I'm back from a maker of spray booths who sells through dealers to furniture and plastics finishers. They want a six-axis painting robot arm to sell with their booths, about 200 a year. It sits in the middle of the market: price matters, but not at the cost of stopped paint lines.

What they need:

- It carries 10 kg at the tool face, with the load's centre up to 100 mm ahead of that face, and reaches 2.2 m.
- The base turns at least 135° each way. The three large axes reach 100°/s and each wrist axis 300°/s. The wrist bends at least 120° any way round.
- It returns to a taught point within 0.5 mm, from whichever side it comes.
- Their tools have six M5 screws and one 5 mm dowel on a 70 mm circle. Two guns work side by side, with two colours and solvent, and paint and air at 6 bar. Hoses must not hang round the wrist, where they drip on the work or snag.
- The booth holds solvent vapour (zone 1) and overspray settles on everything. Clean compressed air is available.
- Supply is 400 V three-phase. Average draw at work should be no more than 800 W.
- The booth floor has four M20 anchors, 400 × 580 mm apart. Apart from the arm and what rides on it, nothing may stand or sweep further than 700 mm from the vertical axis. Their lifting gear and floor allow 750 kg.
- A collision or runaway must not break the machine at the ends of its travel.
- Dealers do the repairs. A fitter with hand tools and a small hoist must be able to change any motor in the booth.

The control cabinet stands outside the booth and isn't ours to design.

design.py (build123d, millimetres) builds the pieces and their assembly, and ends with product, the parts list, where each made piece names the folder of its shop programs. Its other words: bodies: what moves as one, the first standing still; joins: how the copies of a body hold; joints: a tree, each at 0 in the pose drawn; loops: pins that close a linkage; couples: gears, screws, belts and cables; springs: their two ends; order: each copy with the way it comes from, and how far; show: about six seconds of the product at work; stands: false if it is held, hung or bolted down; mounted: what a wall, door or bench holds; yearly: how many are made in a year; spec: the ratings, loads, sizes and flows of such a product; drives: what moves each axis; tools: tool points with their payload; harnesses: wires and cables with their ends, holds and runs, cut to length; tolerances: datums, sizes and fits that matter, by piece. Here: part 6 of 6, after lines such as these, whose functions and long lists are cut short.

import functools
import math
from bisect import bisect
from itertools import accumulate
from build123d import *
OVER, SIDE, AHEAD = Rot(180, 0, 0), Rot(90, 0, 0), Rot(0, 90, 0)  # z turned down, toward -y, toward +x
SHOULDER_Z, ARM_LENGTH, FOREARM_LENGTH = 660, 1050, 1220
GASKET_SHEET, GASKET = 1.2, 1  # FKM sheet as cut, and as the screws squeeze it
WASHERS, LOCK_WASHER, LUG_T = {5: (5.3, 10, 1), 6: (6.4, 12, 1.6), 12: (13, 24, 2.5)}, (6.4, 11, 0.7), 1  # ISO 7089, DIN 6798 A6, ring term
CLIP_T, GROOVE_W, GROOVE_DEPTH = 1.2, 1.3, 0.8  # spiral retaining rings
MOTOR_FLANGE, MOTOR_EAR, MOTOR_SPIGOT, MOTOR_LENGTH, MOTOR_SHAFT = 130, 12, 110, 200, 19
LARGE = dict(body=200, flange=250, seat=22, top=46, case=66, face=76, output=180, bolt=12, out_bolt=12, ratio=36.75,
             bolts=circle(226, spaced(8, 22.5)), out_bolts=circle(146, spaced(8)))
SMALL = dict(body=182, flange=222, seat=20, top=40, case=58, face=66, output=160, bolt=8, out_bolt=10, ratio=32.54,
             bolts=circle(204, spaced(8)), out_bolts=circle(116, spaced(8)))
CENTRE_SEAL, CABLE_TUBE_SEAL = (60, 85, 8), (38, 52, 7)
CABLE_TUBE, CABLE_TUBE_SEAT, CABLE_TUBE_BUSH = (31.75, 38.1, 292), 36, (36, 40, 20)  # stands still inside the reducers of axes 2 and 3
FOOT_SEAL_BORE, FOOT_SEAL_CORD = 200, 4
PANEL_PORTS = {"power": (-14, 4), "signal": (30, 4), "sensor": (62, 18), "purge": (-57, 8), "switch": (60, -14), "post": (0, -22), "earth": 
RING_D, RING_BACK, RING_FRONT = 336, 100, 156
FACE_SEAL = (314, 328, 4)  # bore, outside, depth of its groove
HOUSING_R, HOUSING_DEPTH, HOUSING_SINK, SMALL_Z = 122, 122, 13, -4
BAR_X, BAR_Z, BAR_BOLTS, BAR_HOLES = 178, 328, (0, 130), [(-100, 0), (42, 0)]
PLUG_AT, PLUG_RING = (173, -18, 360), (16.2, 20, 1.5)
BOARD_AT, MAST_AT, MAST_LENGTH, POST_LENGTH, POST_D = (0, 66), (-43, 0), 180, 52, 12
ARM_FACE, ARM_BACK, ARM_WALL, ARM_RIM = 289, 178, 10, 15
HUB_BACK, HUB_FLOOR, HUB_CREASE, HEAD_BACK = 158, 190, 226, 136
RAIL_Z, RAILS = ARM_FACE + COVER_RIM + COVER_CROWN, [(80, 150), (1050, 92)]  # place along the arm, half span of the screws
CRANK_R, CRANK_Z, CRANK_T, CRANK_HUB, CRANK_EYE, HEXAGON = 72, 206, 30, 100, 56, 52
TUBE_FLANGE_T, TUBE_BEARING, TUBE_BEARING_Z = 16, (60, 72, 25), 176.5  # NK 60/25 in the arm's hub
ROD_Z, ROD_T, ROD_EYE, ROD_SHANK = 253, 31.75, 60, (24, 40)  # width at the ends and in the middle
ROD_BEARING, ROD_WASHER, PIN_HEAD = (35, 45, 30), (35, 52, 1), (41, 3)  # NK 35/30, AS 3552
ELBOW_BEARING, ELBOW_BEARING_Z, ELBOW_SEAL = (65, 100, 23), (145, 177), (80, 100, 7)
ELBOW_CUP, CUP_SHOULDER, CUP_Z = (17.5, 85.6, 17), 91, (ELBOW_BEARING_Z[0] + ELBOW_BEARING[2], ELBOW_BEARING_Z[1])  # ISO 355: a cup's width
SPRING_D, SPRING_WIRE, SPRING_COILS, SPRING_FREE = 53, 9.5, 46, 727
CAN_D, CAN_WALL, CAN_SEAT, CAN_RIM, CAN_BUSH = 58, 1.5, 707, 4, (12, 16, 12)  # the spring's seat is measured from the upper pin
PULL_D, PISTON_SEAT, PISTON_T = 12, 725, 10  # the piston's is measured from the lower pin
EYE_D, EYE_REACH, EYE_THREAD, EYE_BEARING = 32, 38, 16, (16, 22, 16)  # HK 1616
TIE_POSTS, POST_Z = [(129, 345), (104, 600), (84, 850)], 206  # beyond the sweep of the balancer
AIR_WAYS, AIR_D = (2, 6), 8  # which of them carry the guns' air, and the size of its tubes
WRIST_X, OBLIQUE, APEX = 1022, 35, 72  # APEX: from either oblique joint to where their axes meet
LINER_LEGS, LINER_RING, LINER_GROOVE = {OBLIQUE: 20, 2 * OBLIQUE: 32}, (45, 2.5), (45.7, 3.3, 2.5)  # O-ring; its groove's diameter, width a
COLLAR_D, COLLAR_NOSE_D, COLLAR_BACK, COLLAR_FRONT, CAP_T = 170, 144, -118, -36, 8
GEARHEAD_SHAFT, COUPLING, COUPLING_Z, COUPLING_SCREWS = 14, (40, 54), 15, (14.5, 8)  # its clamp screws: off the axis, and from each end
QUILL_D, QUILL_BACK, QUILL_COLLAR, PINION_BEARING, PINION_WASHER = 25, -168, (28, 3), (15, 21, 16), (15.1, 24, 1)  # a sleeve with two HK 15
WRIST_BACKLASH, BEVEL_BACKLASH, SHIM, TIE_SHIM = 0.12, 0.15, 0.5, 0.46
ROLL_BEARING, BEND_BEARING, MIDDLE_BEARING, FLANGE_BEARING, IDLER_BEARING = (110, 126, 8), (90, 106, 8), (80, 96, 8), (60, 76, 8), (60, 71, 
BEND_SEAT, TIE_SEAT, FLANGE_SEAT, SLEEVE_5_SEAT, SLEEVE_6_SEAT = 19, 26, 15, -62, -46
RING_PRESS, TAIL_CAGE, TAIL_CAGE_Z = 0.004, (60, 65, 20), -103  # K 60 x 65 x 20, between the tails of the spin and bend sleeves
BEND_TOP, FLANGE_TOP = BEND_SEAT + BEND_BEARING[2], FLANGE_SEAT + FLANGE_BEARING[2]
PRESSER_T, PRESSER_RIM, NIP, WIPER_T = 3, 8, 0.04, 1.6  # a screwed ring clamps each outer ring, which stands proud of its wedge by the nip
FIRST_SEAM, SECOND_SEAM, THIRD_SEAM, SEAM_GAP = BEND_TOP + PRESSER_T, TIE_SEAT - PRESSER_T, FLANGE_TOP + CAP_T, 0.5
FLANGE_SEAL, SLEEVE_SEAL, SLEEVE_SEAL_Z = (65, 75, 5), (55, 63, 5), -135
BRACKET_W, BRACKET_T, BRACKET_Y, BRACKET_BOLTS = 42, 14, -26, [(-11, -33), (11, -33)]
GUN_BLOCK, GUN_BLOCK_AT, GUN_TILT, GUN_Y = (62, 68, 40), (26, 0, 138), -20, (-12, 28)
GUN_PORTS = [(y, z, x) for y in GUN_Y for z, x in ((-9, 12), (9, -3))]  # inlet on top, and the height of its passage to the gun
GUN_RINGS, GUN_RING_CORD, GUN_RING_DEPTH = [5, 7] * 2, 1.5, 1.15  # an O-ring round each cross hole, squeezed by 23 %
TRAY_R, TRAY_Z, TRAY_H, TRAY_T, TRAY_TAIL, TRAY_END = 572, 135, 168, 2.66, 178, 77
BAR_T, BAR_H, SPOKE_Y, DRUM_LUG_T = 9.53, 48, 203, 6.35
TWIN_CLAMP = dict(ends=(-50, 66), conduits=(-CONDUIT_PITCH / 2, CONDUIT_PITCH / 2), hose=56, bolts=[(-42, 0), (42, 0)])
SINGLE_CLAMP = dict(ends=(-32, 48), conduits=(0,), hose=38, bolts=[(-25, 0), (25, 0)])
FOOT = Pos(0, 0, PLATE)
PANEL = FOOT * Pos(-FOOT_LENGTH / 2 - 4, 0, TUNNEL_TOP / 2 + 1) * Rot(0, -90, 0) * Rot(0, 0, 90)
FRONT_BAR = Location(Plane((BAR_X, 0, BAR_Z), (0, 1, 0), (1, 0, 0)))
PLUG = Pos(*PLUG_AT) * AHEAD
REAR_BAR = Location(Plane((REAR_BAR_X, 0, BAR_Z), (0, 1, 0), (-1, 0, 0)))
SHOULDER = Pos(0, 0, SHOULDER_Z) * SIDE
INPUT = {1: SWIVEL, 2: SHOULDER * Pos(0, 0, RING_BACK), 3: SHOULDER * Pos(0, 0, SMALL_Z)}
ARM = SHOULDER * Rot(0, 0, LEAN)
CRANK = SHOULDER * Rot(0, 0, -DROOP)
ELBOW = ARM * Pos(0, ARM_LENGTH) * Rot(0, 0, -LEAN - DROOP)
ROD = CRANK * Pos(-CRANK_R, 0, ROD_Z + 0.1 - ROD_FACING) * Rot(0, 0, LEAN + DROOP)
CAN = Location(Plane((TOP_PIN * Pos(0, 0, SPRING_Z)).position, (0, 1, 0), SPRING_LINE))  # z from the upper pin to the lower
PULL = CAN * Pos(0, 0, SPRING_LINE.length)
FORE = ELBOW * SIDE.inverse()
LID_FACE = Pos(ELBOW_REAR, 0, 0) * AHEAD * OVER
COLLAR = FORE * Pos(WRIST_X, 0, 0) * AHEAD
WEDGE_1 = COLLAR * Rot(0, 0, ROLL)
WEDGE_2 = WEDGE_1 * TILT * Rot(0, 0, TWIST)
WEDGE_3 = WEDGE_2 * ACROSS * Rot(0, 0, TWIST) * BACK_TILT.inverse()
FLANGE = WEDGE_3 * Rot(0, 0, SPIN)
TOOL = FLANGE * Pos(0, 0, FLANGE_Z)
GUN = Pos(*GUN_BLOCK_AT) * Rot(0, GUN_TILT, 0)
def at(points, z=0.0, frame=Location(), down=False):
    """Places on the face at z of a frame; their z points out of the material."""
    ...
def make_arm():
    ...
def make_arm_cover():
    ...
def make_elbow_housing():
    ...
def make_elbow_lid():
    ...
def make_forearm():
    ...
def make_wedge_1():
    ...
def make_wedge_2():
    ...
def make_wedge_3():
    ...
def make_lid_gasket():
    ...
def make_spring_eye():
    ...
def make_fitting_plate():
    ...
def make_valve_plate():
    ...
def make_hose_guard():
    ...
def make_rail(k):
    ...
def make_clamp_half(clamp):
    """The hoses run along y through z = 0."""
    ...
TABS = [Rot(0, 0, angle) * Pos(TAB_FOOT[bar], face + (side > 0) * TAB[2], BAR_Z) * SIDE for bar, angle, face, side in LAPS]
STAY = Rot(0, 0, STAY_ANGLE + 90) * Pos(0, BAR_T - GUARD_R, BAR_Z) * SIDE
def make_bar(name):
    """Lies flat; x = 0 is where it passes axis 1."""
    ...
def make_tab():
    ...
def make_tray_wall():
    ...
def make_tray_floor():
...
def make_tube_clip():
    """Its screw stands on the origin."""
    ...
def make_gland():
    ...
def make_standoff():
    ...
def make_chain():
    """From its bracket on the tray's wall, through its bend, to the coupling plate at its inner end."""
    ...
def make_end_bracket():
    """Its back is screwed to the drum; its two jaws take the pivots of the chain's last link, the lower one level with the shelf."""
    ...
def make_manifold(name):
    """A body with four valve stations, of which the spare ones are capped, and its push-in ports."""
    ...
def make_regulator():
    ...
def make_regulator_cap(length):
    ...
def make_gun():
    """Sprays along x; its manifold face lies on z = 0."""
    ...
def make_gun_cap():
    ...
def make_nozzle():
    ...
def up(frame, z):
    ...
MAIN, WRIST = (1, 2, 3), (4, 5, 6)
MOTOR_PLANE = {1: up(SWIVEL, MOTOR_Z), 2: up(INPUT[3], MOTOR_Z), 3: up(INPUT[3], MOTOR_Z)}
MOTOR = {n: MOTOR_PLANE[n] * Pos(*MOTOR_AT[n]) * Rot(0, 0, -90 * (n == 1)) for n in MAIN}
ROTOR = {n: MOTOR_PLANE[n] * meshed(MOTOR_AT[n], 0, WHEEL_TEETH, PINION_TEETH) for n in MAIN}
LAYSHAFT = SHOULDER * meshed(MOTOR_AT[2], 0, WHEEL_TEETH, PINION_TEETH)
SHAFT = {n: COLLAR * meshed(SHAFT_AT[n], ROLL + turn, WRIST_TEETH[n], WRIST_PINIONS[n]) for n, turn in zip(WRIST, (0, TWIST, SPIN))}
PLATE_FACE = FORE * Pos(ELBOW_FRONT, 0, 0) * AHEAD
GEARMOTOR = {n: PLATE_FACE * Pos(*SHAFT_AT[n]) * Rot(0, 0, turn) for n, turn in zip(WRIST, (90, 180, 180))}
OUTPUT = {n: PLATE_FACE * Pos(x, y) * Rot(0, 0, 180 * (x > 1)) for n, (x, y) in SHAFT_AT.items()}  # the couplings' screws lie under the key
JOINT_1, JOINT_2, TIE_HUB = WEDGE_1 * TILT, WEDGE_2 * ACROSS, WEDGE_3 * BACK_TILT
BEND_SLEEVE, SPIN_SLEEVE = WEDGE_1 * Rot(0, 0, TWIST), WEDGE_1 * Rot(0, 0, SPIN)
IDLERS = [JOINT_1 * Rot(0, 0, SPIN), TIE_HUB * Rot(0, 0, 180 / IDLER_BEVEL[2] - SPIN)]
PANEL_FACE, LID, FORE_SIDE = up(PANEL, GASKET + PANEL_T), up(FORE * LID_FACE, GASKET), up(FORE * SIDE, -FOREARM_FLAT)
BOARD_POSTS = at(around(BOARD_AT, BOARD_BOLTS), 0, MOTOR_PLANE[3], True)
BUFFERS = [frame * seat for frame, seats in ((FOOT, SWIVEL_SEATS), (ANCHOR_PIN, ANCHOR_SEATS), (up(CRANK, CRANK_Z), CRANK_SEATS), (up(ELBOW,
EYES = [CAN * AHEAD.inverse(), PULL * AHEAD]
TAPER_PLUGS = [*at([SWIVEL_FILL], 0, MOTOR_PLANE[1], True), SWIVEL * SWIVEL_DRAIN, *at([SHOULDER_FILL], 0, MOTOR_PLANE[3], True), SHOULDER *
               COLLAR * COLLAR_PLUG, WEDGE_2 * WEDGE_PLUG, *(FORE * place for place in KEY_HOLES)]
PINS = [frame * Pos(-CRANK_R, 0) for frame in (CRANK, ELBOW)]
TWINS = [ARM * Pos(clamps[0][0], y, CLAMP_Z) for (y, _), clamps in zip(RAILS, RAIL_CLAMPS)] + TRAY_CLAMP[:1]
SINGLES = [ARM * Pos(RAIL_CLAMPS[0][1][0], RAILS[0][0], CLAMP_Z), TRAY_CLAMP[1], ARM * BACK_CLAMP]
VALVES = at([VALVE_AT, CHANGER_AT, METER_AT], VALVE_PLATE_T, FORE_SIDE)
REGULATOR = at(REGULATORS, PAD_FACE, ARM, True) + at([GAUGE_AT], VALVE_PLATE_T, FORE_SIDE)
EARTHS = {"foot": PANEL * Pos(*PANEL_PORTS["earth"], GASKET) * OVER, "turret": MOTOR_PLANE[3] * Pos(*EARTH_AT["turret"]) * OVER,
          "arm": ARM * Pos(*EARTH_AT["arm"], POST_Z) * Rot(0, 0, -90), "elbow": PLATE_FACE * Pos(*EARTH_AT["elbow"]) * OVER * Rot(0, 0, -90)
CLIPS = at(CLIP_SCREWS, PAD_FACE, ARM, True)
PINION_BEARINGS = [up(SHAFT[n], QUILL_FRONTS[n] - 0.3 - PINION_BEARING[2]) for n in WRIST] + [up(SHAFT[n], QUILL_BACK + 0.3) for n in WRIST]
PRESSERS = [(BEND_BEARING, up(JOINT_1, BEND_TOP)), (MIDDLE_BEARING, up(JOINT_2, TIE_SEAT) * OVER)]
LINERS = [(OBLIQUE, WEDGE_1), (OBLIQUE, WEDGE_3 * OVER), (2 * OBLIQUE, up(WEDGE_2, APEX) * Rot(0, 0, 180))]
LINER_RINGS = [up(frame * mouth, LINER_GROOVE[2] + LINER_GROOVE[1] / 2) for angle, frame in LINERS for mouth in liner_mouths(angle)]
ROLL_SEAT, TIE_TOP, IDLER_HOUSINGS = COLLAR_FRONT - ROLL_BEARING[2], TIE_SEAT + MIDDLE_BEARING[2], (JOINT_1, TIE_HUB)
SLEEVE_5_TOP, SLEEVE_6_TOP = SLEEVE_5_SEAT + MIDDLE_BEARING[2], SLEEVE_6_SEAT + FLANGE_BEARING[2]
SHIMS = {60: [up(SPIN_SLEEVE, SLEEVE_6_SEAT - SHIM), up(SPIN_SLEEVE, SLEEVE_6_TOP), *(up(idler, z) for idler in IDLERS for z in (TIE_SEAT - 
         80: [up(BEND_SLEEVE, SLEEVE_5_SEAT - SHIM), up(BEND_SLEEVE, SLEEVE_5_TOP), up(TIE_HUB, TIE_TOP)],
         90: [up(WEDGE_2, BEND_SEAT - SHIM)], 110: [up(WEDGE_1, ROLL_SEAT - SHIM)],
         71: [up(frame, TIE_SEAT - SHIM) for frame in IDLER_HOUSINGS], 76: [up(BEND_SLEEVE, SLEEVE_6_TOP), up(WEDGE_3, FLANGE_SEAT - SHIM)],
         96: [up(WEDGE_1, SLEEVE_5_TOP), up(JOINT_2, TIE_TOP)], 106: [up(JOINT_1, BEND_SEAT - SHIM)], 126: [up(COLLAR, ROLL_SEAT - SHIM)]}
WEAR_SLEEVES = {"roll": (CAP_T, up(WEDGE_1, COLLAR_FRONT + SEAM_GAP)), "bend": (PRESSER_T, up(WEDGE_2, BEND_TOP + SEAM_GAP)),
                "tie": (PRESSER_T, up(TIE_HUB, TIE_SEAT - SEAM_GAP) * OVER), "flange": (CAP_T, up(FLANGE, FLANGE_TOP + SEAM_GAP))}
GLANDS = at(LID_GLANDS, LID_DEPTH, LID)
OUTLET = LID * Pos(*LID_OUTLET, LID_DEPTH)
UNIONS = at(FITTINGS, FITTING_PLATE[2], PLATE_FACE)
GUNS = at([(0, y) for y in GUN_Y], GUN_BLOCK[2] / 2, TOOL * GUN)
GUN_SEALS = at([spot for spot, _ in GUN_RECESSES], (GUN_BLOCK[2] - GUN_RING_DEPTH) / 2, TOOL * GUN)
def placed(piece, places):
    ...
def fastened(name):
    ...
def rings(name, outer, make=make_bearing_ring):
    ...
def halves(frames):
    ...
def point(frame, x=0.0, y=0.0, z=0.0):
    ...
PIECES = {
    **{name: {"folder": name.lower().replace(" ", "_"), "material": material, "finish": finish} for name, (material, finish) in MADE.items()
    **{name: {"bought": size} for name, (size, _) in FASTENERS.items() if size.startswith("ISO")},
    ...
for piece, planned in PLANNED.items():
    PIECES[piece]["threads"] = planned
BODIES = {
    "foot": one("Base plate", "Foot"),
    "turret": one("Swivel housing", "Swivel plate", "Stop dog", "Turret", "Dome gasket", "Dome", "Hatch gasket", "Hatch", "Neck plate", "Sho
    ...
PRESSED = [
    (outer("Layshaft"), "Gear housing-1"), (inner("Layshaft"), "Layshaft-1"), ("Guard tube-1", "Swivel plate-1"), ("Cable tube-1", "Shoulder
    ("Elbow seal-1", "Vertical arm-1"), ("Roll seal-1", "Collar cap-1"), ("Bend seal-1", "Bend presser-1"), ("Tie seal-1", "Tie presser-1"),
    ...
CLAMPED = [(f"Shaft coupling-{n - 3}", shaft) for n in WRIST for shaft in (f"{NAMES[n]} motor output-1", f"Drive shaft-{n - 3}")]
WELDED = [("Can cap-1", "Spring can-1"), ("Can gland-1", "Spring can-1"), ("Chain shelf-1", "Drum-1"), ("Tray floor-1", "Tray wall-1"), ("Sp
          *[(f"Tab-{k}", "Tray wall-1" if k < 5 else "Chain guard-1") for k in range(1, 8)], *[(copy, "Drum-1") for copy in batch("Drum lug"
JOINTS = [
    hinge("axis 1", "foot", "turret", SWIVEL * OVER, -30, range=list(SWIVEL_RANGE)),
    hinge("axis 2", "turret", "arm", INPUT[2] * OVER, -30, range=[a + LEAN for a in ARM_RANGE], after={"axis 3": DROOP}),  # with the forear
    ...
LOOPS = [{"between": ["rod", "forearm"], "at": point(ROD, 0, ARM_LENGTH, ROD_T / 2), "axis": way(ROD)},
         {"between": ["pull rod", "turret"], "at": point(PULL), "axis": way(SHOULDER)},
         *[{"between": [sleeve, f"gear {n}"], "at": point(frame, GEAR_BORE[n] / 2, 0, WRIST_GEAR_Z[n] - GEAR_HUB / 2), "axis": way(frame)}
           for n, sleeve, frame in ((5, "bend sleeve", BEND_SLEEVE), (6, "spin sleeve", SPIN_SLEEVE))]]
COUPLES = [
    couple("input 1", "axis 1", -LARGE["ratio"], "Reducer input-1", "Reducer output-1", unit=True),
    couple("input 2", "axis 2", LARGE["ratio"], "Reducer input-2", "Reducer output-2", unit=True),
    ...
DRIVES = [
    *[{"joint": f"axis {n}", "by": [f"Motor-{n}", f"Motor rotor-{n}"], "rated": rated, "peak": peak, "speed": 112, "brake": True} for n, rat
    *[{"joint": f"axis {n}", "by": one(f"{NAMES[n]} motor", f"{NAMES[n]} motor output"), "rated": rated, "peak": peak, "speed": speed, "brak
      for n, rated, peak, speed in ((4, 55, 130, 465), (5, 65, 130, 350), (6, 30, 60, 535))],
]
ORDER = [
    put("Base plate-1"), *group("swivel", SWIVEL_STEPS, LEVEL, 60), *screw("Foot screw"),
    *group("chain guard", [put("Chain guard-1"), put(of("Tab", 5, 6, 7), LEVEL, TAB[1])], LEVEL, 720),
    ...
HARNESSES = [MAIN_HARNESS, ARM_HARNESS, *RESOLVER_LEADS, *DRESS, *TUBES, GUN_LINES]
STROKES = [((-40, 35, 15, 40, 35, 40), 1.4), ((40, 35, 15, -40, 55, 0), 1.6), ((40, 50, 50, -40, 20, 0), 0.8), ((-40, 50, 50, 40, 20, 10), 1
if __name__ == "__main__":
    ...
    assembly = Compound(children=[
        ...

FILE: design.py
        *placed(make_spring_eye(), EYES),  # Spring eye
        up(CAN, EYE_REACH + CAN_RIM) * make_ring(CAN_BORE, CAN_D, CAN_LENGTH, 0),  # Spring can-1
        up(CAN, EYE_REACH) * make_can_cap(),  # Can cap-1
        up(CAN, CAN_SEAT) * make_can_gland(),  # Can gland-1
        up(PULL, -PISTON_SEAT) * make_piston(),  # Piston-1
        up(PULL, -PISTON_SEAT - PISTON_T) * make_pull_rod(),  # Pull rod-1
        up(PULL, -PISTON_SEAT) * make_ring(SPRING_D - 2 * SPRING_WIRE, SPRING_D, SPRING_LENGTH, 0),  # Balancing spring-1
        ARM * make_arm(),  # Vertical arm-1
        *placed(make_tie_post(POST_LENGTH), at(TIE_POSTS, POST_Z, ARM)),  # Tie post
        up(ARM, ARM_FACE) * make_arm_cover(),  # Arm cover-1
        ARM * Pos(0, RAILS[0][0], RAIL_Z) * make_rail(0),  # Lower rail-1
        ARM * Pos(0, RAILS[1][0], RAIL_Z) * make_rail(1),  # Upper rail-1
        *placed(make_clamp_half(TWIN_CLAMP), halves(TWINS)),  # Twin clamp half
        *placed(make_clamp_half(SINGLE_CLAMP), halves(SINGLES)),  # Single clamp half
        ELBOW * make_elbow_shaft(),  # Elbow shaft-1
        up(ELBOW, CRANK_Z - ELBOW_SPACER[2]) * make_ring(*ELBOW_SPACER),  # Elbow spacer-1
        up(ELBOW, CUP_Z[0]) * make_ring(*CONE_SPACER),  # Cone spacer-1
        FORE * make_elbow_housing(),  # Elbow housing-1
        FORE * LID_FACE * make_lid_gasket(),  # Lid gasket-1
        LID * make_elbow_lid(),  # Elbow lid-1
        PLATE_FACE * make_fitting_plate(),  # Fitting plate-1
        FORE * make_forearm(),  # Forearm-1
        *placed(make_drive_shaft(), SHAFT.values()),  # Drive shaft
        SHAFT[4] * make_wrist_pinion(4),  # Roll pinion-1
        SHAFT[5] * make_wrist_pinion(5),  # Bend pinion-1
        SHAFT[6] * make_wrist_pinion(6),  # Spin pinion-1
        SHAFT[4] * make_pinion_sleeve(4),  # Roll pinion sleeve-1
        SHAFT[5] * make_pinion_sleeve(5),  # Bend pinion sleeve-1
        SHAFT[6] * make_pinion_sleeve(6),  # Spin pinion sleeve-1
        COLLAR * make_back_plate(),  # Back plate-1
        COLLAR * make_collar(),  # Wrist collar-1
        up(COLLAR, COLLAR_FRONT) * make_cap(*COLLAR_CAP),  # Collar cap-1
        WEDGE_1 * make_roll_sleeve(),  # Roll sleeve-1
        BEND_SLEEVE * make_bend_sleeve(),  # Bend sleeve-1
        SPIN_SLEEVE * make_spin_sleeve(),  # Spin sleeve-1
        BEND_SLEEVE * make_input_gear(5),  # Bend gear-1
        SPIN_SLEEVE * make_input_gear(6),  # Spin gear-1
        WEDGE_1 * make_wedge_1(),  # First wedge-1
        JOINT_1 * make_tie_gear(),  # Tie gear-1
        up(JOINT_1, -TIE_SHIM) * make_tie_shim(),  # Tie shim-1
        *placed(make_idler(), IDLERS),  # Idler
        WEDGE_2 * make_bend_hub(),  # Bend hub-1
        WEDGE_2 * make_wedge_2(),  # Middle wedge-1
        TIE_HUB * make_tie_hub(),  # Tie hub-1
        WEDGE_3 * make_wedge_3(),  # Third wedge-1
        FLANGE * make_output_gear(),  # Output gear-1
        PRESSERS[0][1] * make_presser(BEND_BEARING),  # Bend presser-1
        PRESSERS[1][1] * make_presser(MIDDLE_BEARING),  # Tie presser-1
        up(WEDGE_3, FLANGE_TOP) * make_cap(*FLANGE_CAP),  # Flange cap-1
        *placed(make_liner(OBLIQUE), [frame for _, frame in LINERS[:2]]),  # End liner
        LINERS[2][1] * make_liner(2 * OBLIQUE),  # Middle liner-1
        FLANGE * make_tool_flange(),  # Tool flange-1
        TOOL * make_adapter(),  # Adapter-1
        TOOL * Pos(0, BRACKET_Y, 0) * SIDE * make_gun_bracket(),  # Gun bracket-1
        TOOL * GUN * make_gun_block(),  # Gun block-1
        FORE_SIDE * make_valve_plate(),  # Valve plate-1
        FORE_SIDE * make_hose_guard(),  # Hose guard-1
        Location() * make_tray_wall(),  # Tray wall-1
        Pos(0, 0, TRAY_Z) * make_tray_floor(),  # Tray floor-1
        Pos(0, 0, TRAY_Z + TRAY_T) * make_chain_guard(),  # Chain guard-1
        *placed(make_tab(), TABS),  # Tab
        FRONT_BAR * make_bar("front"),  # Front bar-1
        REAR_BAR * make_bar("rear"),  # Rear bar-1
        *placed(make_bar("spoke"), [Pos(0, side * SPOKE_Y + BAR_T / 2, BAR_Z) * SIDE for side in (1, -1)]),  # Spoke
        STAY * make_bar("stay"),  # Stay-1
        *placed(make_reducer_case(LARGE), [INPUT[1], INPUT[2]]),  # Reducer case
        *placed(make_reducer_output(LARGE), [INPUT[1], up(ARM, RING_BACK)]),  # Reducer output
        *placed(make_reducer_input(), [INPUT[1], INPUT[2]]),  # Reducer input
        INPUT[3] * make_reducer_case(SMALL),  # Small reducer case-1
        up(CRANK, SMALL_Z) * make_reducer_output(SMALL),  # Small reducer output-1
        INPUT[3] * make_reducer_input(),  # Small reducer input-1
        *placed(make_motor(), MOTOR.values()),  # Motor
        *placed(make_motor_rotor(), ROTOR.values()),  # Motor rotor
        GEARMOTOR[4] * make_gearmotor(),  # Roll motor-1
        OUTPUT[4] * make_gearmotor_output(),  # Roll motor output-1
        GEARMOTOR[5] * make_gearmotor(),  # Bend motor-1
        OUTPUT[5] * make_gearmotor_output(),  # Bend motor output-1
        GEARMOTOR[6] * make_gearmotor(),  # Spin motor-1
        OUTPUT[6] * make_gearmotor_output(),  # Spin motor output-1
        *rings("Layshaft bearing", True),  # Layshaft bearing outer ring
        *rings("Layshaft bearing", False),  # Layshaft bearing inner ring
        *rings("Elbow bearing", True, make_taper_ring),  # Elbow bearing outer ring
        *rings("Elbow bearing", False, make_taper_ring),  # Elbow bearing inner ring
        *rings("Roll bearing", True),  # Roll bearing outer ring
        *rings("Roll bearing", False),  # Roll bearing inner ring
        *rings("Bend bearing", True),  # Bend bearing outer ring
        *rings("Bend bearing", False),  # Bend bearing inner ring
        *rings("Middle bearing", True),  # Middle bearing outer ring
        *rings("Middle bearing", False),  # Middle bearing inner ring
        *rings("Flange bearing", True),  # Flange bearing outer ring
        *rings("Flange bearing", False),  # Flange bearing inner ring
        *rings("Idler bearing", True),  # Idler bearing outer ring
        *rings("Idler bearing", False),  # Idler bearing inner ring
        *placed(make_ring(*ROD_BEARING), at([(0, 0), (0, ARM_LENGTH)], (ROD_T - ROD_BEARING[2]) / 2, ROD)),  # Rod bearing
        *placed(make_ring(*ROD_WASHER, 0), [up(frame, z - ROD_WASHER[2]) for z in (ROD_Z, PIN_CLIP_Z) for frame in PINS]),  # Rod washer
        up(ARM, TUBE_BEARING_Z) * make_ring(*TUBE_BEARING),  # Tube bearing-1
        *placed(make_ring(*EYE_BEARING), [up(frame, -EYE_BEARING[2] / 2) for frame in EYES]),  # Eye bearing
        up(CAN, CAN_SEAT) * make_ring(CAN_BUSH[0] + 0.06, *CAN_BUSH[1:]),  # Can bush-1
        *placed(make_ring(*CENTRE_SEAL), [up(INPUT[n], LARGE["face"] - 10) for n in (1, 2)]),  # Centre seal
        up(CRANK, SMALL_Z + SMALL["face"] + 3 - CABLE_TUBE_SEAL[2]) * make_ring(*CABLE_TUBE_SEAL),  # Cable tube seal-1
        *placed(make_taper_plug(), TAPER_PLUGS),  # Taper plug
        up(CRANK, NUT_END[1][1] - 1 - CABLE_TUBE_BUSH[2]) * make_ring(*CABLE_TUBE_BUSH),  # Cable tube bush-1
        *placed(make_ring(JOURNAL + 0.03, *PINION_BEARING[1:]), PINION_BEARINGS),  # Pinion bearing
        *placed(make_ring(*PINION_WASHER, 0), [up(SHAFT[n], PINION_FACES[n][0] - PINION_WASHER[2]) for n in WRIST] + [up(SHAFT[n], SHAFT_END) for n in WRIST]),  # Pinion washer
        *placed(make_coupling(), [up(OUTPUT[n], COUPLING_Z) for n in WRIST]),  # Shaft coupling
        *placed(make_shim(60), SHIMS[60]),  # Shim 60
        *placed(make_shim(71), SHIMS[71]),  # Shim 71
        *placed(make_shim(76), SHIMS[76]),  # Shim 76
        *placed(make_shim(80), SHIMS[80]),  # Shim 80
        *placed(make_shim(90), SHIMS[90]),  # Shim 90
        *placed(make_shim(96), SHIMS[96]),  # Shim 96
        *placed(make_shim(106), SHIMS[106]),  # Shim 106
        *placed(make_shim(110), SHIMS[110]),  # Shim 110
        *placed(make_shim(126), SHIMS[126]),  # Shim 126
        WEAR_SLEEVES["roll"][1] * make_wear_sleeve("roll"),  # Roll wear sleeve-1
        WEAR_SLEEVES["bend"][1] * make_wear_sleeve("bend"),  # Bend wear sleeve-1
        WEAR_SLEEVES["tie"][1] * make_wear_sleeve("tie"),  # Tie wear sleeve-1
        WEAR_SLEEVES["flange"][1] * make_wear_sleeve("flange"),  # Flange wear sleeve-1
        up(SPIN_SLEEVE, TAIL_CAGE_Z) * make_ring(TAIL_CAGE[0] - 0.02, TAIL_CAGE[1] - 0.03, TAIL_CAGE[2] - 0.1),  # Tail cage-1
        *placed(make_o_ring(*LINER_RING), LINER_RINGS),  # Liner ring
        up(COLLAR, SLEEVE_SEAL_Z) * make_ring(*SLEEVE_SEAL),  # Sleeve seal-1
        up(WEDGE_1, SLEEVE_5_TOP + SHIM) * make_retaining_ring(96, 1),  # Bore ring 96-1
        up(BEND_SLEEVE, SLEEVE_6_TOP + SHIM) * make_retaining_ring(76, 1),  # Bore ring 76-1
        *placed(make_retaining_ring(71, 1), [up(frame, groove_below(TIE_SEAT)) for frame in IDLER_HOUSINGS]),  # Bore ring 71
        up(BEND_SLEEVE, groove_below(SLEEVE_5_SEAT)) * make_retaining_ring(80, -1),  # Shaft ring 80-1
        *placed(make_retaining_ring(60, -1), [up(SPIN_SLEEVE, groove_below(SLEEVE_6_SEAT)), *(up(frame, IDLER_TOP + SHIM) for frame in IDLERS), *(up(SPIN_SLEEVE, z) for z in TAIL_GROOVES)]),  # Shaft ring 60
        up(MOTOR_PLANE[3], -CLIP_T) * make_retaining_ring(CABLE_TUBE_SEAT, -1),  # Shaft ring 36-1
        *placed(make_retaining_ring(ROD_BEARING[0], -1), [up(frame, PIN_CLIP_Z) for frame in PINS]),  # Shaft ring 35
        *placed(make_lock_nut(), [up(CRANK, CRANK_TOP), up(ELBOW, CRANK_TOP)]),  # Lock nut
        up(LAYSHAFT, LAY_KEYS[0][1]) * make_key(MOTOR_SHAFT, 6, LAY_KEYS[0][0]),  # Short key-1
        up(LAYSHAFT, LAY_KEYS[1][1]) * make_key(MOTOR_SHAFT, 6, LAY_KEYS[1][0]),  # Long key-1
        *placed(make_ring(*LOCK_WASHER, 0), EARTHS.values()),  # Earth lock washer
        up(FOOT, 1.6) * make_o_ring(FOOT_SEAL_BORE, FOOT_SEAL_CORD),  # Foot seal-1
        up(SHOULDER, RING_FRONT - FACE_SEAL[2]) * make_face_seal(),  # Shoulder seal-1
        up(ELBOW, HEAD_BACK) * make_ring(*ELBOW_SEAL),  # Elbow seal-1
        up(COLLAR, COLLAR_FRONT + CAP_T - ROLL_SEAL[2]) * make_ring(*ROLL_SEAL),  # Roll seal-1
        up(JOINT_1, FIRST_SEAM - WIPER_T) * make_ring(*wiper(BEND_BEARING), 0),  # Bend seal-1
        up(JOINT_2, SECOND_SEAM) * make_ring(*wiper(MIDDLE_BEARING), 0),  # Tie seal-1
        up(WEDGE_3, THIRD_SEAM - FLANGE_SEAL[2]) * make_ring(*FLANGE_SEAL),  # Flange seal-1
        *placed(make_buffer(), BUFFERS),  # Stop buffer
        PANEL_FACE * Pos(*PANEL_PORTS["power"]) * make_fitting(32, 10, 38, 36, 30, 0),  # Power socket-1
        PANEL_FACE * Pos(*PANEL_PORTS["signal"]) * make_fitting(25, 10, 29, 23, 26, 0),  # Signal socket-1
        PANEL_FACE * Pos(*PANEL_PORTS["sensor"]) * make_fitting(16, 10, 18, 12, 16, 0),  # Sensor socket-1
        PANEL_FACE * Pos(*PANEL_PORTS["purge"]) * make_fitting(16, 8, 21, 19, 24, 10),  # Purge inlet-1
        *placed(make_purge_switch(), at([PANEL_PORTS["switch"]], GASKET, PANEL, True)),  # Purge switch
        OUTLET * make_fitting(20, 10, 27, 24, 26, 0, 8),  # Purge outlet-1
        up(PLUG, PLUG_RING[2]) * make_screw_plug(),  # Test plug-1
        PLUG * make_ring(*PLUG_RING, 0),  # Plug ring-1
        *placed(make_tube_clip(), CLIPS),  # Tube clip
        *placed(make_standoff(), BOARD_POSTS),  # Board post
        *placed(make_fitting(14, 14, 17, 12, 16, 4, 8), [place for k, place in enumerate(UNIONS) if k not in AIR_WAYS]),  # Bulkhead union
        *placed(make_fitting(16, 14, 19, 14, 16, 6, 8), [UNIONS[k] for k in AIR_WAYS]),  # Air union
        *placed(make_gland(), GLANDS),  # Conduit gland
        *placed(make_fitting(5, 10, 11, 11, 15, 2.5), [TOOL * GUN * inlet for inlet in GUN_INLETS[::2]]),  # Gun fitting
        *placed(make_fitting(10, 10, 14, 13.5, 15, 6), [TOOL * GUN * inlet for inlet in GUN_INLETS[1::2]]),  # Gun air fitting
        VALVES[0] * make_manifold("Air manifold"),  # Air manifold-1
        VALVES[1] * make_manifold("Valve block"),  # Valve block-1
        VALVES[2] * make_manifold("Colour changer"),  # Colour changer-1
        REGULATOR[0] * make_regulator(),  # Air regulator-1
        REGULATOR[0] * make_regulator_cap(44),  # Air regulator knob-1
        *placed(make_regulator(), REGULATOR[1:]),  # Paint regulator
        *placed(make_regulator_cap(20), REGULATOR[1:]),  # Paint regulator bonnet
        *placed(make_gun(), GUNS),  # Spray gun
        *placed(make_nozzle(), GUNS),  # Gun nozzle
        *placed(make_gun_cap(), GUNS),  # Gun cap
        *placed(make_o_ring(GUN_RINGS[0], GUN_RING_CORD), GUN_SEALS[::2]),  # Paint port ring

        *placed(make_o_ring(GUN_RINGS[1], GUN_RING_CORD), GUN_SEALS[1::2]),  # Air port ring
        Pos(0, 0, TRAY_Z + TRAY_T) * make_chain(),  # Energy chain-1
        Location() * make_end_bracket(),  # End bracket-1
        *fastened("Foot screw"),  # Foot screw
        *fastened("Swivel output screw"),  # Swivel output screw
        *fastened("Reducer screw"),  # Reducer screw
        *fastened("Small reducer screw"),  # Small reducer screw
        *fastened("Centre gear screw"),  # Centre gear screw
        *fastened("Motor screw"),  # Motor screw
        *fastened("Pinion set screw"),  # Pinion set screw
        *fastened("Swivel screw"),  # Swivel screw
        *fastened("Swivel dowel"),  # Swivel dowel
        *fastened("End bracket screw"),  # End bracket screw
        *fastened("Drum screw"),  # Drum screw
        *fastened("Panel screw"),  # Panel screw
        *fastened("Earth screw"),  # Earth screw
        *fastened("Board screw"),  # Board screw
        *fastened("Ring screw"),  # Ring screw
        *fastened("Ring dowel"),  # Ring dowel
        *fastened("Anchor screw"),  # Anchor screw
        *fastened("Pull rod nut"),  # Pull rod nut
        *fastened("Housing screw"),  # Housing screw
        *fastened("Housing dowel"),  # Housing dowel
        *fastened("Tube screw"),  # Tube screw
        *fastened("Dome screw"),  # Dome screw
        *fastened("Hatch screw"),  # Hatch screw
        *fastened("Neck plate screw"),  # Neck plate screw
        *fastened("Arm washer"),  # Arm washer
        *fastened("Arm screw"),  # Arm screw
        *fastened("Clip screw"),  # Clip screw
        *fastened("Elbow screw"),  # Elbow screw
        *fastened("Cover screw"),  # Cover screw
        *fastened("Cover dowel"),  # Cover dowel
        *fastened("Rail screw"),  # Rail screw
        *fastened("Clamp washer"),  # Clamp washer
        *fastened("Clamp screw"),  # Clamp screw
        *fastened("Tray clamp screw"),  # Tray clamp screw
        *fastened("Tray clamp nut"),  # Tray clamp nut
        *fastened("Tray clamp washer"),  # Tray clamp washer
        *fastened("Gearhead screw"),  # Gearhead screw
        *fastened("Plate screw"),  # Plate screw
        *fastened("Plate edge screw"),  # Plate edge screw
        *fastened("Forearm screw"),  # Forearm screw
        *fastened("Lid screw"),  # Lid screw
        *fastened("Forearm dowel"),  # Forearm dowel
        *fastened("Shaft pin"),  # Shaft pin
        *fastened("Collar screw"),  # Collar screw
        *fastened("Collar dowel"),  # Collar dowel
        *fastened("Cap screw"),  # Cap screw
        *fastened("Presser screw"),  # Presser screw
        *fastened("Gear pin"),  # Gear pin
        *fastened("Roll dowel"),  # Roll dowel
        *fastened("Wedge dowel"),  # Wedge dowel
        *fastened("Tie gear screw"),  # Tie gear screw
        *fastened("Tie gear dowel"),  # Tie gear dowel
        *fastened("Flange dowel"),  # Flange dowel
        *fastened("Adapter screw"),  # Adapter screw
        *fastened("Bracket screw"),  # Bracket screw
        *fastened("Block screw"),  # Block screw
        *fastened("Block dowel"),  # Block dowel
        *fastened("Gun washer"),  # Gun washer
        *fastened("Gun screw"),  # Gun screw
        *fastened("Valve plate screw"),  # Valve plate screw
        *fastened("Guard screw"),  # Guard screw
        *fastened("Valve screw"),  # Valve screw
        *fastened("Regulator screw"),  # Regulator screw
        *fastened("Bar bolt"),  # Bar bolt
        *fastened("Tab screw"),  # Tab screw
        *fastened("Chain screw"),  # Chain screw
    ])

product = {
    "name": "Six-axis hollow-wrist painting robot",
    "yearly": 200,
    "pieces": PIECES,
    "bodies": BODIES,
    "joins": [[*pair, how] for how, pairs in (("press", PRESSED), ("clamp", CLAMPED), ("weld", WELDED)) for pair in pairs],
    "joints": JOINTS,
    "loops": LOOPS,
    "couples": COUPLES,
    "drives": DRIVES,
    "springs": [{"copy": "Balancing spring-1", "from": ["pull rod", point(PULL, z=-PISTON_SEAT)], "to": ["can", point(CAN, z=CAN_SEAT)]}],
    "tools": [{"on": "Tool flange-1", "at": point(TOOL), "payload_kg": 10}],
    # each hub is reamed for its dowels with its nut screwed home
    "tolerances": {"together": [["Roll sleeve", "First wedge"], ["Bend hub", "Middle wedge"], ["Tie hub", "Third wedge"], ["Output gear", "Tool flange"]]},
    "harnesses": HARNESSES,
    "order": ORDER,
    "show": [{"move": {f"axis {n}": angle for n, angle in enumerate(pose, 1)}, "seconds": seconds} for pose, seconds in STROKES],
    "stands": False,
    "mounted": ["Base plate-1"],
    "spec": {"grams": 670000, "volts": 400, "watts": 800, "mates": [["Tool flange-1", "PCD 70"]],
             "flows": [{"of": medium, "bar": 6, "in": point(TOOL * GUN * inlet, z=-13), "out": point(TOOL * GUN, x, y, GUN_BLOCK[2] / 2 - 2), "bore": clear}
                       for medium, clear, inlet, (y, _, x) in zip(("paint", "air"), (2.5, 5), GUN_INLETS, GUN_PORTS)]},
}
